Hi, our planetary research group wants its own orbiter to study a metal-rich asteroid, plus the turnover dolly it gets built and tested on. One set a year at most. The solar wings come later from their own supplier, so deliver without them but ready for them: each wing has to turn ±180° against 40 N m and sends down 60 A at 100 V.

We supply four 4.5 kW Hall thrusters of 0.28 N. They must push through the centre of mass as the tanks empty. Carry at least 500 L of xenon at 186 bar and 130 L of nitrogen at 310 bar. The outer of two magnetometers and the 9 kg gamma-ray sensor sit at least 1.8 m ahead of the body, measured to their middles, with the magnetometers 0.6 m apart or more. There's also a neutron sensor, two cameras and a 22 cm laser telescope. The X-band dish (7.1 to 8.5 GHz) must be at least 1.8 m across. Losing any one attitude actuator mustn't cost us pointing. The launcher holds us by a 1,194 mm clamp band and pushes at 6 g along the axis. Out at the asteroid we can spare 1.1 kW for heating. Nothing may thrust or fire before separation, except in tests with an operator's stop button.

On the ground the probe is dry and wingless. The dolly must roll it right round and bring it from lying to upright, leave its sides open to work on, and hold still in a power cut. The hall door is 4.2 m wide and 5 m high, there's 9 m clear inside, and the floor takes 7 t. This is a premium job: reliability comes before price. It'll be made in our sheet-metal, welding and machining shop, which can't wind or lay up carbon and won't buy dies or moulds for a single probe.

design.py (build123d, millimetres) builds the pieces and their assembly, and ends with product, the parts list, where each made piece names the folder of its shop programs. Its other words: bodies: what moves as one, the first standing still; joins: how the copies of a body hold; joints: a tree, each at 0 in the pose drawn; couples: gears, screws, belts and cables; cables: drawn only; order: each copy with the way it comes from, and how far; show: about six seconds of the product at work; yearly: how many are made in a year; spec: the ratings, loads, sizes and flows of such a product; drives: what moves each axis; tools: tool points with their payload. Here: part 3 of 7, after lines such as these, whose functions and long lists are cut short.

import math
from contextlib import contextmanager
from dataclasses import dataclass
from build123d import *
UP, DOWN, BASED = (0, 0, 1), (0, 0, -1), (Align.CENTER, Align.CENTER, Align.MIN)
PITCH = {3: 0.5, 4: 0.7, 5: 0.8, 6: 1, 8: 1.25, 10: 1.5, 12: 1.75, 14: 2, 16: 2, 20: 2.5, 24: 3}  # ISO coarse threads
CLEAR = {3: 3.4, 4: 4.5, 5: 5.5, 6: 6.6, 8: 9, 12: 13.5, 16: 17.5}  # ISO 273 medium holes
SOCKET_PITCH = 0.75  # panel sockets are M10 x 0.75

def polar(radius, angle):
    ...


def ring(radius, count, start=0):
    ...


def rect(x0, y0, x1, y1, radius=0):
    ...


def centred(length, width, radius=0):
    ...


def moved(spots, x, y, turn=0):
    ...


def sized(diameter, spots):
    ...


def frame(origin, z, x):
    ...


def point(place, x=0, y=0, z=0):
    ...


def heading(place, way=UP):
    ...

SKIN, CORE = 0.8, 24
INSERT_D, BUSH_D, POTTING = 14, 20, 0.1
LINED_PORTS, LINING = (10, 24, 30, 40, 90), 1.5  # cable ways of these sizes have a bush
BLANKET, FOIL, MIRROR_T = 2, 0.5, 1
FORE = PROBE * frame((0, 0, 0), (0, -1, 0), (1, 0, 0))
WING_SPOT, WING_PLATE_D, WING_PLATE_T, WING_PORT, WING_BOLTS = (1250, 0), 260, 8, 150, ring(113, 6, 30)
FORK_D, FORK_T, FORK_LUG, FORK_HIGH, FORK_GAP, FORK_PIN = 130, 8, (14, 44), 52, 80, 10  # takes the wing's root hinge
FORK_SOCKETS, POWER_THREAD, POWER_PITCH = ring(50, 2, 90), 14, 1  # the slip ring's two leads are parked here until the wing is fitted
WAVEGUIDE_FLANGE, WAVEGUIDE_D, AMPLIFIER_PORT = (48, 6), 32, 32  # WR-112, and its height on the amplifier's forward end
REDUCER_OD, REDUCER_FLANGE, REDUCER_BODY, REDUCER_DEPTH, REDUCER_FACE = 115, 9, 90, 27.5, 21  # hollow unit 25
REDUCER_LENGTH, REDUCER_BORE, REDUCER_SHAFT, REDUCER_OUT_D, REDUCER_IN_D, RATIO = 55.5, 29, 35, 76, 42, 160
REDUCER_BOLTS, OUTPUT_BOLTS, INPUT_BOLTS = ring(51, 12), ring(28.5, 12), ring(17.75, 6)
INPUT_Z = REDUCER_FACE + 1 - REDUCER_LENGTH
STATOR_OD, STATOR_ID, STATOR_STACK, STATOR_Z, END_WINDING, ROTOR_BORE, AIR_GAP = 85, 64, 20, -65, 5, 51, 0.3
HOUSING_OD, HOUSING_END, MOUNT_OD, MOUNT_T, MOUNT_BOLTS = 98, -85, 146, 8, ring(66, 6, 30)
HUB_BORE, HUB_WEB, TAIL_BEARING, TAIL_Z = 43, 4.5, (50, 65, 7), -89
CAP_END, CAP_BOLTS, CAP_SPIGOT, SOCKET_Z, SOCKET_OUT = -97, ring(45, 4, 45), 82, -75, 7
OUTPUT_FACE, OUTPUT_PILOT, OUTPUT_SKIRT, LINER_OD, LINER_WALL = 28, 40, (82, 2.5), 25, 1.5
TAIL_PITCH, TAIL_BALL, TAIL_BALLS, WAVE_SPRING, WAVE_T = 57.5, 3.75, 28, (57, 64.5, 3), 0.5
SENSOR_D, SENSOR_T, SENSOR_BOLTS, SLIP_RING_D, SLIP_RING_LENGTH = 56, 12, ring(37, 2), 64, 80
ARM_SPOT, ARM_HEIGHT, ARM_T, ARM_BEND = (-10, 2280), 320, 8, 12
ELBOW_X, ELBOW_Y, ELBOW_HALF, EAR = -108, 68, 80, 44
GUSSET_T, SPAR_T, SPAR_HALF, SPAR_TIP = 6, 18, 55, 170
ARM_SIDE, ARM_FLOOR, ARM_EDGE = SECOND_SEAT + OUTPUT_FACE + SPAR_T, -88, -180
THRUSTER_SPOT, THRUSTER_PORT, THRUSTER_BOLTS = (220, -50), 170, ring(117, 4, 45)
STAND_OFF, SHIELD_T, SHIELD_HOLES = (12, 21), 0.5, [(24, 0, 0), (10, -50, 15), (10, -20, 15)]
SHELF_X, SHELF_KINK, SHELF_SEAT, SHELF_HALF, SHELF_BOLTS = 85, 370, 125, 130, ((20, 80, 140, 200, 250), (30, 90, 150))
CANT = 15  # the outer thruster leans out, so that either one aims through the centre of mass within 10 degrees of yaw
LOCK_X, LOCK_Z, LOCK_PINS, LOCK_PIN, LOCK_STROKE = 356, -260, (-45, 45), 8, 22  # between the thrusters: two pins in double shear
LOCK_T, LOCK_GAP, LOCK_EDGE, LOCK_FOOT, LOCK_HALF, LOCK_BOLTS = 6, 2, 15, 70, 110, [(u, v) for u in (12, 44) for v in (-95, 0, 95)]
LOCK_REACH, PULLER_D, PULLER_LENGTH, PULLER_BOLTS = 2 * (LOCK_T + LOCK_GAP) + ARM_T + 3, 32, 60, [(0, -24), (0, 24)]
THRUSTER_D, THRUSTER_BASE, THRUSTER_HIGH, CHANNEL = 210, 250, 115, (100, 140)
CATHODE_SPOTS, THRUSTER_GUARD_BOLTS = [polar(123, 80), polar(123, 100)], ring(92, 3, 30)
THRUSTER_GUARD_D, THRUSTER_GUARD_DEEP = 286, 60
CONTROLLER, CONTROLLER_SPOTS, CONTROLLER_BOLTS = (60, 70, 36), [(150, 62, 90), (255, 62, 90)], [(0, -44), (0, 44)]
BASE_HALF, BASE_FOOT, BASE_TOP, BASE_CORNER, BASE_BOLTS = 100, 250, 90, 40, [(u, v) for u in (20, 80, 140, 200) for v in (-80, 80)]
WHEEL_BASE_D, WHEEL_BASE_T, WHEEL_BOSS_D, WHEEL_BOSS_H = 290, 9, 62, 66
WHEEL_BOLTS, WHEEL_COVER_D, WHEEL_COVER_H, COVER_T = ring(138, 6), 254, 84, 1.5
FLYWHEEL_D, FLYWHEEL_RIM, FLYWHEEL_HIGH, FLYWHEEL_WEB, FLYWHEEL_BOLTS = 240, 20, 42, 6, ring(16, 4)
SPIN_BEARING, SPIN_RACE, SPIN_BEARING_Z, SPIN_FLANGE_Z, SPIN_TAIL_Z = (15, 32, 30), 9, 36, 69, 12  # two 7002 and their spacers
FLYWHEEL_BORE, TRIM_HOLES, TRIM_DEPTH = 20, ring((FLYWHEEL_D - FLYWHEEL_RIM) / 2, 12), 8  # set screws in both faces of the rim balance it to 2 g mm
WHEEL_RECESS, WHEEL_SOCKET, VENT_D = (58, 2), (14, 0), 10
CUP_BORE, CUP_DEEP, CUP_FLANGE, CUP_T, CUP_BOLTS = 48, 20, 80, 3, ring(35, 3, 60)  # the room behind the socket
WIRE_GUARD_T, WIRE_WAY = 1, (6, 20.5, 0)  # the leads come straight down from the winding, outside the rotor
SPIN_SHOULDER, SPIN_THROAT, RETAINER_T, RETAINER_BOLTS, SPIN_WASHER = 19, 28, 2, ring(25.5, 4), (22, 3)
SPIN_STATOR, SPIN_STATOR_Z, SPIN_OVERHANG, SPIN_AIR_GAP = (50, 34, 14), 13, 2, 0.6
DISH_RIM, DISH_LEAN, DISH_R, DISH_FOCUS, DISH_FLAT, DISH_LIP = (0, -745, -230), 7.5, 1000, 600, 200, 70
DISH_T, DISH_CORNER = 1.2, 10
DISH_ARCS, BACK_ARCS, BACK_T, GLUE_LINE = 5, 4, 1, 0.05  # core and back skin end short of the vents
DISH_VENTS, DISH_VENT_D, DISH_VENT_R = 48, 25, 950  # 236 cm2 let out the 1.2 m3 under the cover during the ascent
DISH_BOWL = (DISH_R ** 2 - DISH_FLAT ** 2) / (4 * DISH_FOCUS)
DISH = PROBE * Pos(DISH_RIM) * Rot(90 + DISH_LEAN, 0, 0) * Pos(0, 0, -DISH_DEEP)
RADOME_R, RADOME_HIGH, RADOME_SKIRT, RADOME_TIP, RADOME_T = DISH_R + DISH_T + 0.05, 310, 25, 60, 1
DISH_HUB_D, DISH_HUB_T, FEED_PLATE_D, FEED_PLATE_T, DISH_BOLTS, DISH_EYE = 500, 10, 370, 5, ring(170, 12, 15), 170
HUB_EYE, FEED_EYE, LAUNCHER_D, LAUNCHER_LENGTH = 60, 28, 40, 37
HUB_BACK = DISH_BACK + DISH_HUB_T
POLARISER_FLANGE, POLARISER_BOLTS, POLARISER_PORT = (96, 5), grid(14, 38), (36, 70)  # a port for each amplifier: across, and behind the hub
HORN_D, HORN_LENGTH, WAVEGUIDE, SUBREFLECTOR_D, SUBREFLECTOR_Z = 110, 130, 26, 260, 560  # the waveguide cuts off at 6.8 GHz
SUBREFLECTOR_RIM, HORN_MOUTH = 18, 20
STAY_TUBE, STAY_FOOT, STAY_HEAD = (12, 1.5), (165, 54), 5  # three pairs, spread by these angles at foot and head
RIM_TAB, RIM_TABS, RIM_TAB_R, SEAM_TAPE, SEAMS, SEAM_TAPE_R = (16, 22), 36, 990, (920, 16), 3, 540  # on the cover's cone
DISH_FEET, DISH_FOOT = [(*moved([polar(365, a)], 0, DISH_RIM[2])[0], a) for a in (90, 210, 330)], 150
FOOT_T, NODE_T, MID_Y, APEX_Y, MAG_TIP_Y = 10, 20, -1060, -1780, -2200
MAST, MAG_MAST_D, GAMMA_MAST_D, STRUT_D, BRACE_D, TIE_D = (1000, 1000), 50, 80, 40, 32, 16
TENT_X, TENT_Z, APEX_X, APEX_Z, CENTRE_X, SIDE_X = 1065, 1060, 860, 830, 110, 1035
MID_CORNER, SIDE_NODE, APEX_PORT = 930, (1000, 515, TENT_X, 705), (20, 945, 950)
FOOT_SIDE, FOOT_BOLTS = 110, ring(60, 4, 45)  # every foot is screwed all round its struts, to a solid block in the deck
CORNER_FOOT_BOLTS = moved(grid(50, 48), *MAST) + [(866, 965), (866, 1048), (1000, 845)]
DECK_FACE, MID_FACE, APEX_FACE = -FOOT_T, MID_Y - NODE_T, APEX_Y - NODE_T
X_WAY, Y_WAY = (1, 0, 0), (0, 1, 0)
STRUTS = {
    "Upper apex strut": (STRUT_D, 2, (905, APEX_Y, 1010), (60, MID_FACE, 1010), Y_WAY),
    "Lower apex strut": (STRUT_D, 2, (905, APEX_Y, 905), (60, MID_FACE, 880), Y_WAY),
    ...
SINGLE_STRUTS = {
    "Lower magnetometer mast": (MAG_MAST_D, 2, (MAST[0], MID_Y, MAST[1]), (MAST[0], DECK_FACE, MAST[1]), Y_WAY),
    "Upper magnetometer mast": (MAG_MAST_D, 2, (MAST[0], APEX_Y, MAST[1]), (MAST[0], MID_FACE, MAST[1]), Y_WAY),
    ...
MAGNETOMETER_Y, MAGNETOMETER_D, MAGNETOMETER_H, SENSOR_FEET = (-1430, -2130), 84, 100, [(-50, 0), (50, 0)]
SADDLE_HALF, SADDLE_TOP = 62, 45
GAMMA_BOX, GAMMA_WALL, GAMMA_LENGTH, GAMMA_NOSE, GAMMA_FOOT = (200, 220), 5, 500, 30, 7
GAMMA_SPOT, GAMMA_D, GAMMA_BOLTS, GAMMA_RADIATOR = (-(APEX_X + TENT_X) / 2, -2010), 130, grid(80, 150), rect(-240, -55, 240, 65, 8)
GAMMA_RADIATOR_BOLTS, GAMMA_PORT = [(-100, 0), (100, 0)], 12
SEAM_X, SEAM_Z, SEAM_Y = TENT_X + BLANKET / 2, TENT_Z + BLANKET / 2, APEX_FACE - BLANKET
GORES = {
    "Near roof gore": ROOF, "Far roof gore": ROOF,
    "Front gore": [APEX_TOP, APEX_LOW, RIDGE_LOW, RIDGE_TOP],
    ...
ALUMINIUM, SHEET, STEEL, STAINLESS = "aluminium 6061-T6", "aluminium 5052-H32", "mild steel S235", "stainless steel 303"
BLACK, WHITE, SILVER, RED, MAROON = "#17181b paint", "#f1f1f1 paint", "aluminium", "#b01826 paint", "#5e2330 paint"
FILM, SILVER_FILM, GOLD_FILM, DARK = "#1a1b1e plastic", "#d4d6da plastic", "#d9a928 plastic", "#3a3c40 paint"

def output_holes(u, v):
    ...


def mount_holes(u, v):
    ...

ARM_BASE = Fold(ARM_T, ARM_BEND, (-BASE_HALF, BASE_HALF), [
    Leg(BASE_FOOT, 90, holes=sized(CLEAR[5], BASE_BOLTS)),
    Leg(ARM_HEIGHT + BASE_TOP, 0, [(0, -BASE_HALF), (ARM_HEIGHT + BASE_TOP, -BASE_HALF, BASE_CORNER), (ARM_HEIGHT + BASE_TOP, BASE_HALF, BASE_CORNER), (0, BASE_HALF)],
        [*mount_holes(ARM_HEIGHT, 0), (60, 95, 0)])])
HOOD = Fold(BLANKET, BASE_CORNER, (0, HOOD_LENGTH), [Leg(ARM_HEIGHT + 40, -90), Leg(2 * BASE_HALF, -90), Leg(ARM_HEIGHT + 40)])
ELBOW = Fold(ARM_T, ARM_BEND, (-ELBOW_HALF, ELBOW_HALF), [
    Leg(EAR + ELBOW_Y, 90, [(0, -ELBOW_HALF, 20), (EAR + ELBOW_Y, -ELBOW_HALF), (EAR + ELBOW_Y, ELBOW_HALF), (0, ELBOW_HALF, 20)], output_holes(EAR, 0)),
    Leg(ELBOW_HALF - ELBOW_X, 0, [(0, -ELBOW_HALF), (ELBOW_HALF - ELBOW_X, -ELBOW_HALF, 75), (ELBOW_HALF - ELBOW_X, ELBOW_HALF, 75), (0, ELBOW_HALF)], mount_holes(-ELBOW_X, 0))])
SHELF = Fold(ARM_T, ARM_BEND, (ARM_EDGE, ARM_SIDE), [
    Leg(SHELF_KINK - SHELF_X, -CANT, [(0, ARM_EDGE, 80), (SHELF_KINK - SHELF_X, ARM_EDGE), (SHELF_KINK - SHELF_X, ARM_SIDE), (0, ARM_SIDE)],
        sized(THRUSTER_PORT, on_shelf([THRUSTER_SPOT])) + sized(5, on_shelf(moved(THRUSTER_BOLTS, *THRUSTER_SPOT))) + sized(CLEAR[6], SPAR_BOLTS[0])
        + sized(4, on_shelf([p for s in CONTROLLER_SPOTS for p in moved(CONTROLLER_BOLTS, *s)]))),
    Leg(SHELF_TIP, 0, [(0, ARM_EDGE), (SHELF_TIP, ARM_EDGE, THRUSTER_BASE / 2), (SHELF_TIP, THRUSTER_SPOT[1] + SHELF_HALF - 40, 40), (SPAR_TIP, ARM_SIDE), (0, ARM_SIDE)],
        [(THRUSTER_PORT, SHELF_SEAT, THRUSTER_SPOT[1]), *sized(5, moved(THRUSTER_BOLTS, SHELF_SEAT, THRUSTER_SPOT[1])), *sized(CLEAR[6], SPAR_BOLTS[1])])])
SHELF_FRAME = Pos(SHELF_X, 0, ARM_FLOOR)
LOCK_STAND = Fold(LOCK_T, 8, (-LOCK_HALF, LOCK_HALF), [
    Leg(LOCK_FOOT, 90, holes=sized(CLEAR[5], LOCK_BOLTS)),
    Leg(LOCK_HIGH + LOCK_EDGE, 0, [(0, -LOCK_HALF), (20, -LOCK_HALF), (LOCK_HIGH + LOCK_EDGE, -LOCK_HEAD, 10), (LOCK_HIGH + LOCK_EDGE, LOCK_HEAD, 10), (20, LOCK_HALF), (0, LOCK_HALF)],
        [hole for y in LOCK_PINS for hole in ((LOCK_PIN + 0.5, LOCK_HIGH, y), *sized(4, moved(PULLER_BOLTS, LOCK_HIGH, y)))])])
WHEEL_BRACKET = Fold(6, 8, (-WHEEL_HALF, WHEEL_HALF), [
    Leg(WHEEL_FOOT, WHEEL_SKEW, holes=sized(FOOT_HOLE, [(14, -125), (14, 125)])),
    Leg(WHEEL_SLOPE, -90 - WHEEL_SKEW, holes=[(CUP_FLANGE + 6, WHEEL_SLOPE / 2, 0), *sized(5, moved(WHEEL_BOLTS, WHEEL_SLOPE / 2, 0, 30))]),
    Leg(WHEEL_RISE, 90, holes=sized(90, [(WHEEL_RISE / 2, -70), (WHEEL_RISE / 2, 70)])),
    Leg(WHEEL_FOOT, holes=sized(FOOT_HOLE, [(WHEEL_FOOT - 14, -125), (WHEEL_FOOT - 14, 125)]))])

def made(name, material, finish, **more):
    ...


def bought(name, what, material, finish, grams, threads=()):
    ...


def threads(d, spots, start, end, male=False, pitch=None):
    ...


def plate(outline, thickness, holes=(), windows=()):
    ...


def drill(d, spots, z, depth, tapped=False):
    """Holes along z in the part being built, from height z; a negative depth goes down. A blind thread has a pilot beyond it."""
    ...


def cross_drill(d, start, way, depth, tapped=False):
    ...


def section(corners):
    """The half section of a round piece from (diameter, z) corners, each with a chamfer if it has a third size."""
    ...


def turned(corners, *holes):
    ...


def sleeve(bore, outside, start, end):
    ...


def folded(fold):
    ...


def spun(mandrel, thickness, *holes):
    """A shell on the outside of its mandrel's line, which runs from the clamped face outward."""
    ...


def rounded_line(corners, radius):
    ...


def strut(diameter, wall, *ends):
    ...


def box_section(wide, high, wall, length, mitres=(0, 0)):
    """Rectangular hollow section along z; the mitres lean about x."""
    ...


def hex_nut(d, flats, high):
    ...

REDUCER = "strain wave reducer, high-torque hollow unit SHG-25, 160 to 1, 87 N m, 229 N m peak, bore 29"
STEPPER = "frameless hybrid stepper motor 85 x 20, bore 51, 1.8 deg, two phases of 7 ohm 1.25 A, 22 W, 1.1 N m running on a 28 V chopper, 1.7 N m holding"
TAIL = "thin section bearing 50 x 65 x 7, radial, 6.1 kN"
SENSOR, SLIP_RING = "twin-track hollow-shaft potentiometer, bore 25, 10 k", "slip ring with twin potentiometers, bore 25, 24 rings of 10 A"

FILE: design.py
@bought("Reducer input", REDUCER, "alloy steel", "bright steel", 200, threads(3, INPUT_BOLTS, INPUT_Z, INPUT_Z + 4.5))
def make_reducer_input():
    neck, top = -REDUCER_DEPTH - 0.4, INPUT_Z + REDUCER_LENGTH
    return turned([(REDUCER_BORE, INPUT_Z), (REDUCER_IN_D, INPUT_Z), (REDUCER_IN_D, neck), (REDUCER_SHAFT, neck), (REDUCER_SHAFT, top, 0.5), (REDUCER_BORE, top)], (3, INPUT_BOLTS, INPUT_Z, 4.5))


def stator(outside, bore, stack, winding):
    coil_out, coil_in = outside - 4, bore + 2.6
    return turned([(bore, 0), (coil_in, 0), (coil_in, -winding, 1), (coil_out, -winding, 1), (coil_out, 0), (outside, 0), (outside, stack), (coil_out, stack),
                   (coil_out, stack + winding, 1), (coil_in, stack + winding, 1), (coil_in, stack), (bore, stack)])


@bought("Stepper stator", STEPPER, "laminated silicon steel and copper", "copper", 420)
def make_stepper_stator():
    return stator(STATOR_OD, STATOR_ID, STATOR_STACK, END_WINDING)


@bought("Stepper rotor", STEPPER, "steel ring with magnets", "nickel", 190)
def make_stepper_rotor():
    return sleeve(ROTOR_BORE, STATOR_ID - 2 * AIR_GAP, -2, STATOR_STACK + 2)


def tail_race(bore, outer):
    """A ring with the balls' groove."""
    wide = TAIL_BEARING[2]
    with BuildPart() as race:
        with BuildSketch(Plane.XZ):
            with Locations(((bore + outer) / 4, wide / 2)):
                Rectangle((outer - bore) / 2, wide)
            chamfer(vertices(), wide * 0.04)
            with Locations((TAIL_PITCH / 2, wide / 2)):
                Circle(TAIL_BALL * 0.52, mode=Mode.SUBTRACT)
        revolve(axis=Axis.Z)
    return race.part


@bought("Tail bearing outer ring", TAIL, "bearing steel", "ground steel", 23.6)
def make_tail_bearing_outer_ring():
    return tail_race(TAIL_PITCH + TAIL_BALL * 0.6, TAIL_BEARING[1])


@bought("Tail bearing inner ring", TAIL, "bearing steel", "ground steel", 20.7)
def make_tail_bearing_inner_ring():
    return tail_race(TAIL_BEARING[0], TAIL_PITCH - TAIL_BALL * 0.6)


@bought("Tail bearing balls", TAIL, "steel balls in a brass cage", "brass", 6.9)
def make_tail_bearing_balls():
    middle = TAIL_BEARING[2] / 2
    with BuildPart() as balls:
        with BuildSketch(Plane.XZ):  # the cage
            with Locations((TAIL_PITCH / 2, middle + TAIL_BALL * 0.2)):
                Rectangle(TAIL_BALL * 0.35, TAIL_BALL * 0.8)
        revolve(axis=Axis.Z)
        with Locations((0, 0, middle)):
            with PolarLocations(TAIL_PITCH / 2, TAIL_BALLS):
                Sphere(TAIL_BALL / 2)
    return balls.part


@made("Actuator housing", ALUMINIUM, WHITE)
def make_actuator_housing():
    half = section([(REDUCER_BODY + 0.04, 0, 0.5), (MOUNT_OD, 0, 0.5), (MOUNT_OD, -MOUNT_T, 0.5), (REDUCER_OD, -MOUNT_T), (REDUCER_OD, -20, 1), (HOUSING_OD, -20), (HOUSING_OD, HOUSING_END, 0.5),
                    (CAP_SPIGOT, HOUSING_END, 0.5), (CAP_SPIGOT, STATOR_Z), (STATOR_OD + 0.05, STATOR_Z), (STATOR_OD + 0.05, -36, 0.5), (REDUCER_BODY + 0.04, -36)])
    with BuildPart() as housing:
        revolve(half, Axis.Z)
        drill(4, REDUCER_BOLTS, 0, -9, True)
        drill(CLEAR[5], MOUNT_BOLTS, 0, -MOUNT_T)
        drill(3, CAP_BOLTS, HOUSING_END, 9, True)
        cross_drill(10, (HOUSING_OD / 2, 0, SOCKET_Z), (-1, 0, 0), 10)
    return housing.part


@made("Rotor hub", STAINLESS, "stainless steel")
def make_rotor_hub():
    front, web, shoulder, tail = INPUT_Z + 2, INPUT_Z - HUB_WEB, STATOR_Z + STATOR_STACK + 2, TAIL_Z + TAIL_BEARING[2]
    return turned([(REDUCER_IN_D + 0.04, front, 0.3), (55, front, 0.5), (55, shoulder), (ROTOR_BORE - 0.04, shoulder), (ROTOR_BORE - 0.04, tail), (TAIL_BEARING[0] - 0.04, tail),
                   (TAIL_BEARING[0] - 0.04, TAIL_Z, 0.5), (HUB_BORE, TAIL_Z, 0.5), (HUB_BORE, web), (REDUCER_BORE, web), (REDUCER_BORE, INPUT_Z), (REDUCER_IN_D + 0.04, INPUT_Z)],
                  (CLEAR[3], INPUT_BOLTS, INPUT_Z, -HUB_WEB))


@made("Actuator cap", ALUMINIUM, WHITE)
def make_actuator_cap():  # the tail bearing's outer ring slides in its bore, down to -55 C
    top, floor, seat = TAIL_Z + TAIL_BEARING[2], TAIL_Z - WAVE_SPRING[2], TAIL_BEARING[1] + 0.06
    return turned([(seat, top, 0.5), (CAP_SPIGOT - 0.05, top, 0.5), (CAP_SPIGOT - 0.05, HOUSING_END), (HOUSING_OD, HOUSING_END), (HOUSING_OD, CAP_END, 1), (LINER_OD + 3, CAP_END, 0.5),
                   (LINER_OD + 3, floor), (seat, floor)], (CLEAR[3], CAP_BOLTS, CAP_END, HOUSING_END - CAP_END), (3, SENSOR_BOLTS, CAP_END, 7, True))


@bought("Wave spring", "wave spring washer 57 x 64.5 x 0.5, free height 4.5, 60 N at 3", "stainless spring steel 301", "stainless steel", 3)
def make_wave_spring():
    bore, outside, high = WAVE_SPRING
    half_wave = (bore + outside) / 8
    with BuildPart() as spring:
        with BuildSketch(Plane.XZ):
            with BuildLine():
                crests = [(k * half_wave, 0 if k % 2 else high - WAVE_T) for k in range(-3, 4)]
                Polyline(*crests, *[(x, z + WAVE_T) for x, z in crests[::-1]], close=True)
            make_face()
        extrude(amount=outside, both=True)
        add(sleeve(bore, outside, 0, high), mode=Mode.INTERSECT)
    return spring.part


@made("Output plate", ALUMINIUM, SILVER)
def make_output_plate():  # its skirt centres it on the reducer's output
    relief, top, pilot, (outside, skirt) = REDUCER_SHAFT + 2, OUTPUT_FACE + 4, REDUCER_OUT_D + 0.03, OUTPUT_SKIRT
    return turned([(relief, REDUCER_FACE), (pilot, REDUCER_FACE), (pilot, REDUCER_FACE - skirt, 0.5), (outside, REDUCER_FACE - skirt, 0.5), (outside, OUTPUT_FACE, 0.5), (OUTPUT_PILOT - 0.1, OUTPUT_FACE),
                   (OUTPUT_PILOT - 0.1, top, 0.5), (LINER_OD + 0.1, top, 0.3), (LINER_OD + 0.1, REDUCER_FACE + 2, 0.3), (relief, REDUCER_FACE + 2)],
                  (CLEAR[4], OUTPUT_BOLTS, REDUCER_FACE, OUTPUT_FACE - REDUCER_FACE))


@made("Cable liner", ALUMINIUM, SILVER)
def make_cable_liner():  # shields the cables from the rotor, and turns the angle sensor with the output
    return sleeve(LINER_OD - 2 * LINER_WALL, LINER_OD, CAP_END - SENSOR_T, OUTPUT_FACE + 4)


@bought("Liner bush", "flanged PEEK cable bush 22 x 20 x 10", "PEEK", "#c9b99a plastic", 1)
def make_liner_bush():
    outside, bore = LINER_OD - 2 * LINER_WALL - POTTING, 20
    return turned([(bore, -10), (outside, -10), (outside, 0), (LINER_OD - 1, 0), (LINER_OD - 1, LINING), (bore, LINING, 1)])


def sensor_case(diameter, length):
    with BuildPart() as case:
        with BuildSketch():
            SlotOverall(2 * SENSOR_BOLTS[0][0] + 9, 12)
        extrude(amount=3)
        Cylinder(diameter / 2, length, align=BASED)
        drill(LINER_OD + 11.2, [(0, 0)], 0, length)
        drill(CLEAR[3], SENSOR_BOLTS, 0, 3)
    return case.part


@bought("Angle sensor case", SENSOR, "aluminium", BLACK, 40)
def make_angle_sensor_case():
    return sensor_case(SENSOR_D, SENSOR_T)


@bought("Angle sensor rotor", SENSOR, "stainless steel", "steel", 20)
def make_angle_sensor_rotor():
    return sleeve(LINER_OD + 0.1, LINER_OD + 11, 0.5, SENSOR_T)


@bought("Slip ring case", SLIP_RING, "aluminium", BLACK, 900)
def make_slip_ring_case():
    return sensor_case(SLIP_RING_D, SLIP_RING_LENGTH)


@bought("Slip ring rotor", SLIP_RING, "gold-plated rings on epoxy", "gold", 400)
def make_slip_ring_rotor():
    return sleeve(LINER_OD + 0.1, LINER_OD + 11, 0.5, SLIP_RING_LENGTH)


SOCKET_THREAD = threads(10, [(0, 0)], 0, -7, True, SOCKET_PITCH)


@bought("Socket", "keyed circular socket, 9 pins, 5 A, M10 x 0.75", "nickel-plated brass", "nickel", 9, SOCKET_THREAD)
def make_socket():
    half = section([(0, -7), (10, -7, 0.5), (10, 0), (14, 0), (14, 2.5), (11, 2.5), (11, SOCKET_OUT), (8, SOCKET_OUT), (8, 1), (0, 1)])
    with BuildPart() as socket:
        revolve(half, Axis.Z)
        with Locations((4, 0, 1)):
            Box(1.6, 1.6, SOCKET_OUT - 1, align=BASED)  # the key
    return socket.part


@bought("Socket nut", "ring nut M10 x 0.75", "nickel-plated brass", "nickel", 2, threads(10, [(0, 0)], 0, 3, pitch=SOCKET_PITCH))
def make_socket_nut():
    return hex_nut(10, 13, 3)


@bought("Arming socket", "circular socket keyed for the arming and test plugs alone, 9 pins, 5 A, M10 x 0.75, coupling thread M11 x 0.75", "nickel-plated brass", "nickel", 9,
        SOCKET_THREAD + threads(11, [(0, 0)], 2.5, SOCKET_OUT, True, SOCKET_PITCH))
def make_arming_socket():
    return make_socket()


@bought("Arming plug", "flight arming plug, keyed, 9 pins bridged in two parallel loops, M11 x 0.75 coupling ring", "nickel-plated brass", "#1d7a52 plastic", 14, threads(11, [(0, 0)], 2.5, SOCKET_OUT, pitch=SOCKET_PITCH))
def make_arming_plug():
    return turned([(11, 2.5), (16, 2.5, 0.5), (16, 14, 0.5), (13, 14), (13, 30, 2), (0, 30), (0, 1.5), (6.2, 1.5, 0.5), (6.2, SOCKET_OUT + 1.5), (11, SOCKET_OUT + 1.5)])


@bought("Test plug", "ground test plug, keyed as the arming plug, its loops closed only through a contact of the rack's stop button, socket for the rack's lead at its back, M11 x 0.75 coupling ring",
        "nickel-plated brass", "red plastic", 14, threads(11, [(0, 0)], 2.5, SOCKET_OUT, pitch=SOCKET_PITCH))
def make_test_plug():  # open as long as the rack's lead is off
    return turned([(11, 2.5), (16, 2.5, 0.5), (16, 14, 0.5), (13, 14), (13, 30, 0.5), (9, 30), (9, 22), (0, 22), (0, 1.5), (6.2, 1.5, 0.5), (6.2, SOCKET_OUT + 1.5), (11, SOCKET_OUT + 1.5)])


# ---- Wing drive
@bought("Power socket", "insulated single-pole socket 6 mm, 100 A, M14 x 1", "silver-plated brass in PEEK", "black plastic", 20, threads(POWER_THREAD, [(0, 0)], 0, -7, True, POWER_PITCH))
def make_power_socket():
    return turned([(0, -7), (POWER_THREAD, -7, 0.5), (POWER_THREAD, 0), (20, 0), (20, 4), (14, 4), (14, 16, 1), (8, 16), (8, 2), (0, 2)])

@made("Wing drive plate", ALUMINIUM, BLACK)
def make_wing_drive_plate():
    return plate(WING_PLATE_D, WING_PLATE_T, mount_holes(0, 0) + sized(CLEAR[5], WING_BOLTS))


@made("Wing fork", ALUMINIUM, BLACK)
def make_wing_fork():
    with BuildPart() as fork:
        Cylinder(FORK_D / 2, FORK_T, align=BASED)
        with BuildSketch():
            with GridLocations(FORK_GAP + FORK_LUG[0], 0, 2, 1):
                RectangleRounded(*FORK_LUG, 3)
        extrude(amount=FORK_HIGH)
        drill(OUTPUT_PILOT, [(0, 0)], 0, FORK_T)
        drill(CLEAR[4], OUTPUT_BOLTS, 0, FORK_T)
        drill(POWER_THREAD, FORK_SOCKETS, 0, FORK_T)
        cross_drill(FORK_PIN, (-FORK_D / 2, 0, FORK_HIGH - 16), X_WAY, FORK_D)
    return fork.part


# ---- Thruster arm
@made("Arm base", SHEET, WHITE)
def make_arm_base():
    return folded(ARM_BASE)


BEND_RELIEF = ARM_BEND + 2


@made("Base gusset", SHEET, WHITE)
def make_base_gusset():  # from the inside corner of the base
    long, high = BASE_FOOT - ARM_T, ARM_HEIGHT + BASE_TOP - BASE_CORNER - ARM_T
    return plate([(BEND_RELIEF, 0), (long, 0), (long, 20), (40, high), (0, high), (0, BEND_RELIEF)], GUSSET_T)


@made("Elbow gusset", SHEET, WHITE)
def make_elbow_gusset():  # from the inside corner of the elbow
    long, wide = -ELBOW_X - ARM_T, EAR + ELBOW_Y - ARM_T - 20
    return plate([(BEND_RELIEF, 0), (wide, 0), (wide, 15), (15, long), (0, long), (0, BEND_RELIEF)], GUSSET_T)


@made("Arm hood", "fabric", "#f4f4f4 plastic")
def make_arm_hood():
    return folded(HOOD)


@made("Arm elbow", SHEET, WHITE)
def make_arm_elbow():
    return folded(ELBOW)


@made("Thruster arm", ALUMINIUM, WHITE)
def make_thruster_arm():  # a deep spar, drawn in the arm's (x, z)
    sole, tip = ARM_FLOOR + ARM_T, point(SHELF_FRAME * SHELF.frame(1), SPAR_TIP, 0, ARM_T)
    knee = SHELF_KINK + ARM_T * math.tan(math.radians(CANT / 2))
    outline = [(-SPAR_HALF, -SPAR_HALF, 50), (SPAR_HALF, -SPAR_HALF), (SHELF_X, sole), (knee, sole), (tip.X, tip.Z), (tip.X + 8, tip.Z + 30, 8), (SHELF_X, SPAR_HALF), (-SPAR_HALF, SPAR_HALF, 50)]
    with BuildPart() as spar:
        add(plate(outline, SPAR_T, output_holes(0, 0)))
        for leg, row in enumerate(SHELF_BOLTS):
            face = SHELF_FRAME * SHELF.frame(leg)
            for spot in [point(face, u, 0, ARM_T) for u in row]:
                cross_drill(6, (spot.X, spot.Z, SPAR_T / 2), (heading(face).X, heading(face).Z, 0), 14, True)
    return spar.part


@made("Thruster shelf", SHEET, WHITE)
def make_thruster_shelf():
    return folded(SHELF)


@made("Lock lug", SHEET, WHITE)
def make_lock_lug():  # drawn in the arm's (y, z); the cables pass its window
    half, low = LOCK_PINS[1] + LOCK_EDGE - 2, LOCK_Z - LOCK_EDGE
    outline = [(ARM_EDGE + 30, ARM_FLOOR), (-half, LOCK_Z + 25), (-half, low, 10), (half, low, 10), (half, LOCK_Z + 25), (ARM_SIDE - SPAR_T, ARM_FLOOR)]
    return plate(outline, ARM_T, sized(LOCK_PIN + 0.5, [(y, LOCK_Z) for y in LOCK_PINS]), [rect(-55, ARM_FLOOR - 85, 40, ARM_FLOOR - 18, 15)])


@bought("Stand-off", "zirconia stand-off 12 x 5.5 x 21", "zirconia ceramic", "#f2efe6 plastic", 11)
def make_stand_off():
    return sleeve(CLEAR[5], STAND_OFF[0], 0, STAND_OFF[1])


@made("Heat shield", "aluminium 1050-H14", SILVER)
def make_heat_shield():  # its bright face keeps the thruster's glow off the arm
    return plate(THRUSTER_BASE, SHIELD_T, SHIELD_HOLES + sized(CLEAR[5], THRUSTER_BOLTS))


@made("Lock stand", SHEET, SILVER)
def make_lock_stand():
    return folded(LOCK_STAND)


PULLER = "resettable pin puller actuator, 28 V 2 A, pin 8, stroke 22, 220 N pull, 3 kN shear on each plane"


@bought("Pin puller", PULLER, "aluminium", RED, 150)
def make_pin_puller():
    with BuildPart() as puller:
        with BuildSketch():
            SlotOverall(2 * PULLER_BOLTS[1][1] + 12, 20, rotation=90)
        extrude(amount=5)
        Cylinder(PULLER_D / 2, PULLER_LENGTH, align=BASED)
        fillet(puller.edges().sort_by(Axis.Z)[-1], 8)
        drill(LOCK_PIN + 0.1, [(0, 0)], 0, 2 * LOCK_STROKE)
        drill(CLEAR[4], PULLER_BOLTS, 0, 5)
    return puller.part


@bought("Lock pin", PULLER, "stainless steel", "stainless steel", 19)
def make_lock_pin():  # its taper draws a sagging lug into line
    return turned([(0, -LOCK_REACH), (LOCK_PIN, -LOCK_REACH, 3), (LOCK_PIN, LOCK_STROKE), (0, LOCK_STROKE)])


THRUSTER = "Hall thruster SPT-140, 300 V 4.5 kW, 280 mN"
CHANNEL_WALL, CHANNEL_FLOOR = 7, 50


@bought("Thruster body", THRUSTER, "soft iron", DARK, 5600, threads(5, THRUSTER_GUARD_BOLTS, THRUSTER_HIGH, THRUSTER_HIGH - 10))
def make_thruster_body():
    inner, outer = CHANNEL[0] - 2 * CHANNEL_WALL, CHANNEL[1] + 2 * CHANNEL_WALL
    half = section([(0, 0), (THRUSTER_BASE, 0), (THRUSTER_BASE, 6), (THRUSTER_D - 20, 6), (THRUSTER_D - 20, 70), (THRUSTER_D, 70), (THRUSTER_D, THRUSTER_HIGH, 3), (outer, THRUSTER_HIGH), (outer, 20),
                    (36, 20), (36, 100), (inner, 100), (inner, THRUSTER_HIGH - 3), (20, THRUSTER_HIGH - 3), (20, THRUSTER_HIGH - 8), (0, THRUSTER_HIGH - 8)])
    with BuildPart() as body:
        revolve(half, Axis.Z)
        with Locations(*[(x, y, 6) for x, y in CATHODE_SPOTS]):
            Cylinder(11, THRUSTER_HIGH - 20, align=BASED)  # two hollow cathodes
        drill(4, CATHODE_SPOTS, THRUSTER_HIGH - 14, -10)
        drill(CLEAR[5], THRUSTER_BOLTS, 0, 6)
        drill(5, THRUSTER_GUARD_BOLTS, THRUSTER_HIGH, -10)
    return body.part


@bought("Thruster channel", THRUSTER, "boron nitride ceramic", "#f2efe6 plastic", 900)
def make_thruster_channel():
    inner, outer, top = CHANNEL[0] - 2 * CHANNEL_WALL, CHANNEL[1] + 2 * CHANNEL_WALL, THRUSTER_HIGH - 1
    return turned([(inner, CHANNEL_FLOOR - 10), (outer, CHANNEL_FLOOR - 10), (outer, top), (CHANNEL[1], top), (CHANNEL[1], CHANNEL_FLOOR), (CHANNEL[0], CHANNEL_FLOOR), (CHANNEL[0], top), (inner, top)])


@bought("Thruster anode", THRUSTER, "stainless steel", "stainless steel", 400)
def make_thruster_anode():  # also spreads the xenon
    return turned([(CHANNEL[0] + 4, CHANNEL_FLOOR), (CHANNEL[1] - 4, CHANNEL_FLOOR), (CHANNEL[1] - 4, CHANNEL_FLOOR + 16), (CHANNEL[0] + 4, CHANNEL_FLOOR + 16)], (3, ring(sum(CHANNEL) / 4, 16), CHANNEL_FLOOR + 16, -8))


@bought("Thruster coil", THRUSTER, "copper", "copper", 1600)
def make_thruster_coil():
    return sleeve(36, 76, 20, 96)


def cup_line(diameter, deep, flange=0):
    return rounded_line([(VENT_D / 2, 0), (diameter / 2, 0), (diameter / 2, deep), *[(flange / 2, deep)] * bool(flange)], 6)


@made("Thruster guard", SHEET, RED)
def make_thruster_guard():
    return spun(cup_line(THRUSTER_GUARD_D, THRUSTER_GUARD_DEEP), COVER_T, (CLEAR[5], THRUSTER_GUARD_BOLTS, 0, -COVER_T))


@bought("Flow controller", "xenon flow controller, 28 V, 5 to 23 mg/s", "stainless steel", "stainless steel", 500)
def make_flow_controller():
    with BuildPart() as controller:
        Box(*CONTROLLER, align=BASED)
        fillet(controller.edges().filter_by(Axis.Z), 5)
        Box(20, 2 * CONTROLLER_BOLTS[1][1] + 12, 4, align=BASED)
        drill(CLEAR[4], CONTROLLER_BOLTS, 0, 4)
    return controller.part


# ---- Reaction wheel
SPIN_MOTOR = "frameless brushless motor 50 x 14, bore 15, 28 V, 0.2 N m, 6000 rpm, Hall sensors"


@made("Wheel bracket", SHEET, SILVER)
def make_wheel_bracket():
    return folded(WHEEL_BRACKET)


@made("Wheel base", ALUMINIUM, SILVER)
def make_wheel_base():
    seat, shoulder = SPIN_STATOR[0] + 0.05, SPIN_STATOR_Z + SPIN_STATOR[2]
    return turned([(seat, WHEEL_RECESS[1], 0.5), WHEEL_RECESS, (WHEEL_RECESS[0], 0, 0.3), (WHEEL_BASE_D, 0, 0.5), (WHEEL_BASE_D, WHEEL_BASE_T, 0.5), (WHEEL_BOSS_D, WHEEL_BASE_T), (WHEEL_BOSS_D, WHEEL_BOSS_H, 1), (SPIN_BEARING[1] + 0.03, WHEEL_BOSS_H, 0.5),
                   (SPIN_BEARING[1] + 0.03, SPIN_BEARING_Z), (SPIN_THROAT, SPIN_BEARING_Z), (SPIN_THROAT, shoulder + 6), (seat - 3, shoulder + 6), (seat - 3, shoulder), (seat, shoulder)],
                  (CLEAR[5], WHEEL_BOLTS, 0, WHEEL_BASE_T), (3, CUP_BOLTS, 0, WHEEL_BASE_T), (3, RETAINER_BOLTS, WHEEL_BOSS_H, -8, True))


SHAFT_SEAT, SHAFT_SPIGOT, SHAFT_LEAD = SPIN_BEARING[0] + 0.006, FLYWHEEL_BORE + 0.02, 2  # k5 in the bearings, and a press fit in the flywheel


@made("Wheel shaft", STAINLESS, "stainless steel")
def make_wheel_shaft(stock=0):  # both seats are ground in one setting
    top, seat, spigot, neck = SPIN_FLANGE_Z + 8, SHAFT_SEAT + stock, SHAFT_SPIGOT + stock, SPIN_BEARING[0] - 0.04
    return turned([(0, SPIN_TAIL_Z), (neck, SPIN_TAIL_Z, 0.5), (neck, SPIN_BEARING_Z - SHAFT_LEAD), (seat, SPIN_BEARING_Z), (seat, WHEEL_BOSS_H), (SPIN_SHOULDER, WHEEL_BOSS_H), (SPIN_SHOULDER, SPIN_FLANGE_Z),
                   (42, SPIN_FLANGE_Z, 0.5), (42, top, 0.5), (spigot, top), (spigot, top + 5, 0.5), (0, top + 5)], (4, FLYWHEEL_BOLTS, SPIN_FLANGE_Z, 8), (5, [(0, 0)], SPIN_TAIL_Z, 10, True))


@made("Wheel plug", ALUMINIUM, SILVER)
def make_wheel_plug():  # a cup under the base; its spigot clamps the wire guard
    spigot, top, outside, low = WHEEL_RECESS[0] - 0.1, WHEEL_RECESS[1] - WIRE_GUARD_T, CUP_BORE + 8, -CUP_DEEP - CUP_T
    return turned([(0, low), (outside, low, 1), (outside, -CUP_T), (CUP_FLANGE, -CUP_T, 0.5), (CUP_FLANGE, 0), (spigot, 0), (spigot, top, 0.3), (CUP_BORE, top), (CUP_BORE, -CUP_DEEP), (0, -CUP_DEEP)],
                  (CLEAR[3], CUP_BOLTS, 0, -CUP_T), (10, [WHEEL_SOCKET], -CUP_DEEP, -CUP_T))


@made("Wire guard", "PET", "white plastic")
def make_wire_guard():  # keeps the slack of the leads in the cup, away from the rotor
    return plate(WHEEL_RECESS[0] - 0.4, WIRE_GUARD_T, [WIRE_WAY])


@bought("Wheel vent", "sintered vent plug 10, 2 micron, keeps oil vapour in", "sintered stainless steel", "stainless steel", 2)
def make_wheel_vent():
    return turned([(0, -3), (VENT_D - 2 * POTTING, -3, 0.3), (VENT_D - 2 * POTTING, 0), (VENT_D + 6, 0), (VENT_D + 6, 2, 0.5), (0, 2)])


@made("Bearing retainer", ALUMINIUM, SILVER)
def make_bearing_retainer():
    return plate(WHEEL_BOSS_D, RETAINER_T, [(SPIN_THROAT, 0, 0), *sized(CLEAR[3], RETAINER_BOLTS)])


@made("Wheel spacer", ALUMINIUM, SILVER)
def make_wheel_spacer():
    bore, low = SPIN_BEARING[0] + 0.05, SPIN_STATOR_Z + SPIN_STATOR[2] + SPIN_OVERHANG
    return turned([(bore, low, 0.3), (SPIN_SHOULDER, low), (SPIN_SHOULDER, SPIN_BEARING_Z), (bore, SPIN_BEARING_Z, 0.3)])


@made("Wheel washer", ALUMINIUM, SILVER)
def make_wheel_washer():  # clamps the rotor, the spacer and both inner rings against the shaft's shoulder
    return plate(*SPIN_WASHER, [(CLEAR[5], 0, 0)])


@made("Flywheel", STAINLESS, "stainless steel")
def make_flywheel():  # z = 0 is the underside of its web
    low, bore = FLYWHEEL_WEB - FLYWHEEL_HIGH, FLYWHEEL_D - 2 * FLYWHEEL_RIM
    return turned([(FLYWHEEL_BORE, 0, 0.5), (bore, 0, 3), (bore, low, 1), (FLYWHEEL_D, low, 1), (FLYWHEEL_D, FLYWHEEL_WEB, 1), (FLYWHEEL_BORE, FLYWHEEL_WEB, 0.5)],
                  (CLEAR[4], FLYWHEEL_BOLTS, 0, FLYWHEEL_WEB), (5, TRIM_HOLES, FLYWHEEL_WEB, -TRIM_DEPTH, True), (5, TRIM_HOLES, low, TRIM_DEPTH, True))


@made("Wheel cover", SHEET, BLACK)
def make_wheel_cover():
    return spun(cup_line(WHEEL_COVER_D, WHEEL_COVER_H, WHEEL_BASE_D), COVER_T, (CLEAR[5], WHEEL_BOLTS, WHEEL_COVER_H, -COVER_T))


@bought("Wheel stator", SPIN_MOTOR, "laminated silicon steel and copper", "copper", 120)
def make_wheel_stator():
    return stator(*SPIN_STATOR, 4)


@bought("Wheel rotor", SPIN_MOTOR, "steel ring with magnets", "nickel", 90)
def make_wheel_rotor():
    return sleeve(SPIN_BEARING[0], SPIN_STATOR[1] - 2 * SPIN_AIR_GAP, -SPIN_OVERHANG, SPIN_STATOR[2] + SPIN_OVERHANG)


SPIN_PAIR = "matched pair of angular contact bearings 7002, back to back on ground spacers, 15 x 32 x 30, preload 60 N, shielded, vacuum oil in porous cages"


@bought("Wheel bearing outer ring", SPIN_PAIR, "bearing steel", "ground steel", 65)
def make_wheel_bearing_outer_ring():
    _, outside, long = SPIN_BEARING
    return turned([(20.5, 0), (outside, 0), (outside, long), (20.5, long), (20.5, long - SPIN_RACE), (SPIN_THROAT, long - SPIN_RACE), (SPIN_THROAT, SPIN_RACE), (20.5, SPIN_RACE)])


@bought("Wheel bearing inner ring", SPIN_PAIR, "bearing steel", "ground steel", 32)
def make_wheel_bearing_inner_ring():
    return sleeve(SPIN_BEARING[0], 20.4, 0, SPIN_BEARING[2])


# ---- Dish
def dish_line(eye=DISH_EYE, arcs=DISH_ARCS):
    """A flat middle and the paraboloid in arcs; with all of them, a straight lip."""
    radii = [DISH_FLAT + (DISH_R - DISH_FLAT) * k / DISH_ARCS for k in range(arcs + 1)]
    spots, way = [(r, (r ** 2 - DISH_FLAT ** 2) / (4 * DISH_FOCUS)) for r in radii], (2 * DISH_FOCUS, DISH_FLAT)
    corners = [spots[0]]
    with BuildLine() as line:
        Line((eye / 2, 0), spots[0])
        for start, end in zip(spots, spots[1:]):
            way = TangentArc(start, end, tangent=way) % 1
        if arcs == DISH_ARCS:
            Line(spots[-1], (DISH_R, DISH_BOWL + DISH_LIP))
            corners.append(spots[-1])
        fillet([line.vertices().sort_by_distance((*spot, 0))[0] for spot in corners], DISH_CORNER)
    return line.wire()


def back_line(behind):
    """The dish's line so far behind its face, with the flat middle at 0."""
    with BuildLine() as line:
        for edge in dish_line(HUB_EYE, BACK_ARCS).order_edges():
            spots = [edge @ t + (edge % t).cross(Vector(UP)) * behind + Vector(0, behind) for t in (0, 0.5, 1)]
            if edge.geom_type == GeomType.LINE:
                Line(spots[0], spots[2])
            else:
                ThreePointArc(*spots)
    return line.wire()


@made("Dish", SHEET, BLACK)
def make_dish():
    bowl, slope = spun(dish_line(), DISH_T, (CLEAR[5], DISH_BOLTS, 0, -DISH_T)), math.degrees(math.atan(DISH_VENT_R / (2 * DISH_FOCUS)))
    vent = Pos(DISH_VENT_R, 0, (DISH_VENT_R ** 2 - DISH_FLAT ** 2) / (4 * DISH_FOCUS)) * Rot(0, -slope, 0)
    with BuildPart() as part:
        add(bowl)
        with Locations(*[Rot(0, 0, 360 * (k + 0.5) / DISH_VENTS) * vent for k in range(DISH_VENTS)]):
            Cylinder(DISH_VENT_D / 2, 5 * DISH_T, mode=Mode.SUBTRACT)
    return part.part


@bought("Dish core", "formable aluminium honeycomb core 5056, 50 kg/m3, 24 thick, cut to 2.5 m2", "aluminium honeycomb", "#b9a66b paint", 3000)
def make_dish_core():
    return spun(back_line(DISH_T + GLUE_LINE), CORE - 2 * GLUE_LINE, (BUSH_D + POTTING, DISH_BOLTS, 0, -CORE))


@made("Dish back", SHEET, BLACK)
def make_dish_back():
    return spun(back_line(DISH_T + CORE), BACK_T, (CLEAR[5], DISH_BOLTS, 0, -BACK_T))


def radome_shape(out=0):
    """The room under the cover: a short skirt round the dish's lip, and a cone with a blunt tip."""
    slope = math.atan2(RADOME_HIGH, RADOME_R)
    rise = out * math.tan(math.pi / 4 - slope / 2)
    return turned([(0, -RADOME_SKIRT), (2 * (RADOME_R + out), -RADOME_SKIRT), (2 * (RADOME_R + out), rise),
                   (2 * (RADOME_TIP + out * math.tan(slope / 2)), RADOME_HIGH - RADOME_TIP * math.tan(slope) + out), (0, RADOME_HIGH - RADOME_TIP * math.tan(slope) + out)])


@made("Dish cover", "fabric", SILVER_FILM)
def make_dish_cover():
    with BuildPart() as part:
        add(radome_shape(RADOME_T))
        add(radome_shape(), mode=Mode.SUBTRACT)
    return part.part


@made("Rim tab", "PET", GOLD_FILM)
def make_rim_tab():
    return plate(centred(*RIM_TAB), FOIL)


@made("Seam tape", "PET", SILVER_FILM)
def make_seam_tape():
    return plate(centred(*SEAM_TAPE), FOIL)


@made("Dish hub", ALUMINIUM, SILVER)
def make_dish_hub():
    return plate(DISH_HUB_D, DISH_HUB_T, [(HUB_EYE, 0, 0), *sized(5, DISH_BOLTS + POLARISER_BOLTS)])


@made("Dish pilot", ALUMINIUM, SILVER)
def make_dish_pilot():  # closes the dish's eye, and centres it on the polariser's nose
    return plate(DISH_EYE - 0.6, DISH_T, [(HUB_EYE, 0, 0)])


@made("Dish foot", ALUMINIUM, SILVER)
def make_dish_foot():
    return plate(DISH_FOOT, FOOT_T, sized(CLEAR[6], FOOT_BOLTS))


def dish_strut(index):
    x, z, angle = DISH_FEET[index // 2]
    side = 1 if index % 2 else -1
    foot = point(FORE, *moved([(0, 28 * side)], x, z, angle)[0], FOOT_T)
    return BRACE_D, 2, tuple(foot), tuple(point(DISH, *polar(205, angle + 38 * side), -HUB_BACK)), Y_WAY, tuple(heading(DISH))


def feed_stay(turn, side):
    """Each pair meets under the subreflector's rim, so that the stays are only pulled and pushed."""
    foot, head = polar(STAY_FOOT[0], turn + side * STAY_FOOT[1]), polar((SUBREFLECTOR_D + SUBREFLECTOR_RIM) / 2, turn + side * STAY_HEAD)
    return (*foot, FEED_TOP), (*head, SUBREFLECTOR_Z), UP


DISH_STRUTS = {f"Dish strut {letter}": dish_strut(k) for k, letter in enumerate("ABCDEF")}
FEED_TOP = DISH_T + FEED_PLATE_T
FEED_STAY = (*STAY_TUBE, *feed_stay(0, 1))
ALL_STRUTS = {**STRUTS, **SINGLE_STRUTS, **DISH_STRUTS, "Feed stay": FEED_STAY}


@made("Feed plate", ALUMINIUM, SILVER)
def make_feed_plate():
    return plate(FEED_PLATE_D, FEED_PLATE_T, [(FEED_EYE, 0, 0), *sized(CLEAR[5], DISH_BOLTS)])


@bought("Waveguide launcher", "coax to circular waveguide launcher with polariser, X band, 7.1 to 8.5 GHz, 100 W, TNC socket", "gold-plated aluminium", "gold", 70)
def make_waveguide_launcher():
    spigot, back = WAVEGUIDE - 2 * POTTING, 12 - LAUNCHER_LENGTH
    return turned([(0, -LAUNCHER_LENGTH), (11, -LAUNCHER_LENGTH), (11, back), (LAUNCHER_D, back, 1), (LAUNCHER_D, 0), (spigot, 0), (spigot, FEED_PLATE_T, 0.3), (spigot - 1, FEED_PLATE_T), (spigot - 1, back + 4), (0, back + 4)])


@bought("Polariser", "septum polariser, X band, 7.1 to 8.5 GHz, a WR-112 port for each hand of circular polarisation, 100 W", "gold-plated aluminium", "gold", 650)
def make_polariser():  # z = 0 is its seat on the back of the hub
    (flange, thick), (across, behind), (side, port) = POLARISER_FLANGE, POLARISER_PORT, WAVEGUIDE_FLANGE
    nose, spigot, shoulder, tip = HUB_EYE - 0.4, FEED_EYE - 2 * POTTING, HUB_BACK + DISH_T - 0.2, HUB_BACK + FEED_TOP - 0.2
    half = section([(0, -thick), (flange, -thick), (flange, 0), (nose, 0), (nose, shoulder, 0.5), (spigot, shoulder), (spigot, tip, 0.3), (0, tip)])
    with BuildPart() as polariser:
        revolve(half, Axis.Z)
        with Locations((0, 0, -behind - side / 2)):
            Box(2 * (across - port), 40, behind + side / 2, align=BASED)
        with Locations(*[(s * (across - port / 2), 0, -behind) for s in (1, -1)]):
            Box(port, side, side)
        drill(WAVEGUIDE, [(0, 0)], tip, -tip - behind)
        drill(CLEAR[5], POLARISER_BOLTS, 0, -thick)
    return polariser.part


@made("Feed horn", ALUMINIUM, SILVER)
def make_feed_horn():
    return turned([(WAVEGUIDE, 0), (50, 0, 0.5), (50, 30), (HORN_D, HORN_LENGTH - HORN_MOUTH), (HORN_D, HORN_LENGTH, 0.5), (HORN_D - 8, HORN_LENGTH), (46, 50), (WAVEGUIDE, 40)])


@made("Subreflector", ALUMINIUM, SILVER)
def make_subreflector():
    """A hyperboloid in six cones, with one focus at the dish's and the other in the horn's mouth. z = 0 is its rim."""
    far = DISH_T + DISH_FOCUS - DISH_FLAT ** 2 / (4 * DISH_FOCUS) - SUBREFLECTOR_Z
    near, edge = FEED_TOP + HORN_LENGTH - HORN_MOUTH - SUBREFLECTOR_Z, SUBREFLECTOR_D / 2
    a, c = (math.hypot(edge, near) - math.hypot(edge, far)) / 2, (far - near) / 2
    face = [(2 * r, round((far + near) / 2 + a * math.sqrt(1 + r ** 2 / (c ** 2 - a ** 2)), 1)) for r in range(10, int(edge) + 1, 20)]
    outside = SUBREFLECTOR_D + 2 * SUBREFLECTOR_RIM
    return turned([(0, face[0][1]), *face, (outside, 0, 0.5), (outside, 6, 0.5), (SUBREFLECTOR_D - 10, 6), (24, -34), (24, -36), (0, -36)])


# ---- Boom trusses. Node plates are drawn in (x, z).
@made("Upper apex strut", ALUMINIUM, BLACK)
def make_upper_apex_strut():
    return strut(*ALL_STRUTS["Upper apex strut"])


@made("Lower apex strut", ALUMINIUM, BLACK)
def make_lower_apex_strut():
    return strut(*ALL_STRUTS["Lower apex strut"])


@made("Side apex strut", ALUMINIUM, BLACK)
def make_side_apex_strut():
    return strut(*ALL_STRUTS["Side apex strut"])


@made("Cross strut", ALUMINIUM, BLACK)
def make_cross_strut():
    return strut(*ALL_STRUTS["Cross strut"])


@made("Inner strut", ALUMINIUM, BLACK)
def make_inner_strut():
    return strut(*ALL_STRUTS["Inner strut"])


@made("Side strut", ALUMINIUM, BLACK)
def make_side_strut():
    return strut(*ALL_STRUTS["Side strut"])


@made("Corner brace", ALUMINIUM, BLACK)
def make_corner_brace():
    return strut(*ALL_STRUTS["Corner brace"])


@made("Top tie", ALUMINIUM, BLACK)
def make_top_tie():
    return strut(*ALL_STRUTS["Top tie"])


@made("Slant tie", ALUMINIUM, BLACK)
def make_slant_tie():
    return strut(*ALL_STRUTS["Slant tie"])


@made("Side tie", ALUMINIUM, BLACK)
def make_side_tie():
    return strut(*ALL_STRUTS["Side tie"])


@made("Lower magnetometer mast", ALUMINIUM, BLACK)
def make_lower_magnetometer_mast():
    return strut(*ALL_STRUTS["Lower magnetometer mast"])


@made("Upper magnetometer mast", ALUMINIUM, BLACK)
def make_upper_magnetometer_mast():
    return strut(*ALL_STRUTS["Upper magnetometer mast"])


@made("Tip mast", ALUMINIUM, BLACK)
def make_tip_mast():
    return strut(*ALL_STRUTS["Tip mast"])


@made("Lower gamma mast", ALUMINIUM, BLACK)
def make_lower_gamma_mast():
    return strut(*ALL_STRUTS["Lower gamma mast"])


@made("Upper gamma mast", ALUMINIUM, BLACK)
def make_upper_gamma_mast():
    return strut(*ALL_STRUTS["Upper gamma mast"])


@made("Far strut", ALUMINIUM, BLACK)
def make_far_strut():
    return strut(*ALL_STRUTS["Far strut"])


@made("Dish strut A", ALUMINIUM, BLACK)
def make_dish_strut_a():
    return strut(*ALL_STRUTS["Dish strut A"])


@made("Dish strut B", ALUMINIUM, BLACK)
def make_dish_strut_b():
    return strut(*ALL_STRUTS["Dish strut B"])


@made("Dish strut C", ALUMINIUM, BLACK)
def make_dish_strut_c():
    return strut(*ALL_STRUTS["Dish strut C"])


@made("Dish strut D", ALUMINIUM, BLACK)
def make_dish_strut_d():
    return strut(*ALL_STRUTS["Dish strut D"])


@made("Dish strut E", ALUMINIUM, BLACK)
def make_dish_strut_e():
    return strut(*ALL_STRUTS["Dish strut E"])


@made("Dish strut F", ALUMINIUM, BLACK)
def make_dish_strut_f():
    return strut(*ALL_STRUTS["Dish strut F"])


@made("Feed stay", ALUMINIUM, BLACK)
def make_feed_stay():
    return strut(*ALL_STRUTS["Feed stay"])


@made("Corner foot", ALUMINIUM, BLACK)
def make_corner_foot():
    return plate(rect(APEX_X - 10, APEX_Z, TENT_X, TENT_Z, 8), FOOT_T, sized(CLEAR[6], CORNER_FOOT_BOLTS))


@made("Strut foot", ALUMINIUM, BLACK)
def make_strut_foot():
    return plate(centred(FOOT_SIDE, FOOT_SIDE, 10), FOOT_T, sized(CLEAR[6], FOOT_BOLTS))


@made("Apex node", ALUMINIUM, BLACK)
def make_apex_node():
    return plate(rect(APEX_X, APEX_Z, TENT_X, TENT_Z, 4), NODE_T, [(30, *MAST), APEX_PORT])


@made("Centre node", ALUMINIUM, BLACK)
def make_centre_node():
    return plate(rect(-CENTRE_X, APEX_Z, CENTRE_X, TENT_Z, 8), NODE_T, windows=[rect(-80, 922, 80, 968, 20)])


@made("Mast node", ALUMINIUM, BLACK)
def make_mast_node():
    with BuildPart() as node:
        add(plate(rect(MID_CORNER, MID_CORNER, TENT_X, TENT_Z, 4), NODE_T, [(30, *MAST)]))
        for x, _ in SENSOR_FEET:
            cross_drill(5, (MAST[0] + x, TENT_Z, NODE_T / 2), (0, -1, 0), 12, True)
    return node.part


@made("Side node", ALUMINIUM, BLACK)
def make_side_node():
    return plate(rect(*SIDE_NODE, 4), NODE_T)


@made("Mast cap", ALUMINIUM, BLACK)
def make_mast_cap():
    return plate(MAG_MAST_D, 3)


@made("Sensor saddle", ALUMINIUM, BLACK)
def make_sensor_saddle():
    with BuildPart() as saddle:
        add(plate([(-40, -42, 30), (40, -42, 30), (SADDLE_HALF, 15), (SADDLE_HALF, SADDLE_TOP), (-SADDLE_HALF, SADDLE_TOP), (-SADDLE_HALF, 15)], NODE_T, [(MAG_MAST_D + 0.3, 0, 0)]))
        for x, _ in SENSOR_FEET:
            cross_drill(5, (x, SADDLE_TOP, NODE_T / 2), (0, -1, 0), 12, True)
    return saddle.part


@bought("Magnetometer", "three-axis fluxgate magnetometer sensor in its thermal hood", "polyimide and aluminium", DARK, 900)
def make_magnetometer():
    half = section([(0, 0), (MAGNETOMETER_D, 0), (MAGNETOMETER_D, 55), (MAGNETOMETER_D + 6, 55), (MAGNETOMETER_D + 6, 65), (MAGNETOMETER_D - 4, 65), (MAGNETOMETER_D - 4, MAGNETOMETER_H, 16), (0, MAGNETOMETER_H)])
    with BuildPart() as sensor:
        revolve(half, Axis.Z)
        Box(2 * SADDLE_HALF, NODE_T, 6, align=BASED)
        drill(CLEAR[5], SENSOR_FEET, 0, 6)
    return sensor.part


@bought("Neutron spectrometer", "neutron spectrometer with three helium-3 counters", "aluminium", SILVER, 4000)
def make_neutron_spectrometer():
    with BuildPart() as sensor:
        Box(2 * SADDLE_HALF, NODE_T, 6, align=BASED)
        Box(70, NODE_T, 30, align=BASED)
        with Locations((0, 0, 30)):
            Box(84, 260, 20, align=BASED)
        with Locations(*[Location((x, y, z), (90, 0, 0)) for x, y, z in ((0, 0, 72), (-48, 150, 58), (48, 150, 58))]):
            Cylinder(26, 200)
        drill(CLEAR[5], SENSOR_FEET, 0, 6)
    return sensor.part


GAMMA_HOLES = [(x, GAMMA_SPOT[1] - APEX_FACE + y) for x, y in GAMMA_BOLTS]


@made("Gamma bracket", ALUMINIUM, BLACK)
def make_gamma_bracket():
    with BuildPart() as bracket:
        add(box_section(*GAMMA_BOX, GAMMA_WALL, GAMMA_LENGTH, (0, -GAMMA_NOSE)))
        for x, y in GAMMA_HOLES:
            cross_drill(5, (x, GAMMA_BOX[1] / 2, -y), (0, -1, 0), GAMMA_WALL)
        cross_drill(GAMMA_PORT, (0, GAMMA_BOX[1] / 2, APEX_FACE - GAMMA_SPOT[1]), (0, -1, 0), GAMMA_WALL)
    return bracket.part

@made("Gamma nose", "fabric", FILM)
def make_gamma_nose():
    return plate(centred(GAMMA_BOX[0], GAMMA_BOX[1] / math.cos(math.radians(GAMMA_NOSE)), 2 * GAMMA_WALL), BLANKET)


@bought("Gamma spectrometer", "germanium gamma-ray spectrometer with pulse-tube cooler", "aluminium", SILVER, 9000, [
    {"male": False, "d": 5, "pitch": PITCH[5], "from": [GAMMA_D / 2 + 2, y, 70], "to": [GAMMA_D / 2 - 12, y, 70]} for y, _ in GAMMA_RADIATOR_BOLTS])
def make_gamma_spectrometer():
    with BuildPart() as sensor:
        Box(GAMMA_BOX[0] - 16, 330, GAMMA_FOOT, align=BASED)
        Box(GAMMA_D + 4, 240, 100, align=BASED)
        with Locations(Location((0, 0, 6 + GAMMA_D / 2), (90, 0, 0))):
            Cylinder(GAMMA_D / 2, 400)
        with Locations((0, -60, 100)):
            Cylinder(32, 75, align=BASED)  # the cooler
        drill(CLEAR[5], GAMMA_BOLTS, 0, GAMMA_FOOT)
        for y, _ in GAMMA_RADIATOR_BOLTS:
            cross_drill(5, (GAMMA_D / 2 + 2, y, 70), (-1, 0, 0), 14)
    return sensor.part


@made("Gamma radiator", ALUMINIUM, WHITE)
def make_gamma_radiator():
    return plate(GAMMA_RADIATOR, 3, sized(CLEAR[5], GAMMA_RADIATOR_BOLTS))


def gore_frame(corners):
    """The plane of a gore, with z looking out of the tent."""
    a, b, c = (Vector(p) for p in corners[:3])
    normal = (b - a).cross(c - a).normalized()
    inside = Vector(math.copysign(900, sum(p[0] for p in corners)), -900, 800)
    return frame(a, normal if normal.dot(a - inside) > 0 else -normal, b - a)


def gore_outline(name):
    back = gore_frame(GORES[name]).inverse()
    return [tuple(point(back, *p))[:2] for p in GORES[name]]


def gore(name):
    back = gore_frame(GORES[name]).inverse()
    sensors = {"Near roof gore": [(MAGNETOMETER_Y[0], 48)], "Far roof gore": [(MID_Y - NODE_T / 2, 26)]}
    cuts = [rect(MAST[0] - SADDLE_HALF - 1, y - half, MAST[0] + SADDLE_HALF + 1, y + half) for y, half in sensors.get(name, [])]
    return plate(gore_outline(name), BLANKET, windows=[[tuple(point(back, x, y, SEAM_Z))[:2] for x, y, _ in cut] for cut in cuts])


@made("Near roof gore", "fabric", FILM)
def make_near_roof_gore():
    return gore("Near roof gore")


@made("Far roof gore", "fabric", FILM)
def make_far_roof_gore():
    return gore("Far roof gore")


@made("Front gore", "fabric", FILM)
def make_front_gore():
    return gore("Front gore")


@made("Chin gore", "fabric", FILM)
def make_chin_gore():
    return gore("Chin gore")


@made("Cheek gore", "fabric", FILM)
def make_cheek_gore():
    return gore("Cheek gore")


@made("Throat gore", "fabric", FILM)
def make_throat_gore():
    return gore("Throat gore")


@made("Crown gore", "fabric", FILM)
def make_crown_gore():
    return gore("Crown gore")


@made("Upper collar gore", "fabric", FILM)
def make_upper_collar_gore():
    return gore("Upper collar gore")


@made("Lower collar gore", "fabric", FILM)
def make_lower_collar_gore():
    return gore("Lower collar gore")


@made("Hem gore", "fabric", FILM)
def make_hem_gore():
    return gore("Hem gore")


@made("Near flank gore", "fabric", FILM)
def make_near_flank_gore():
    return gore("Near flank gore")


@made("Far flank gore", "fabric", FILM)
def make_far_flank_gore():
    return gore("Far flank gore")
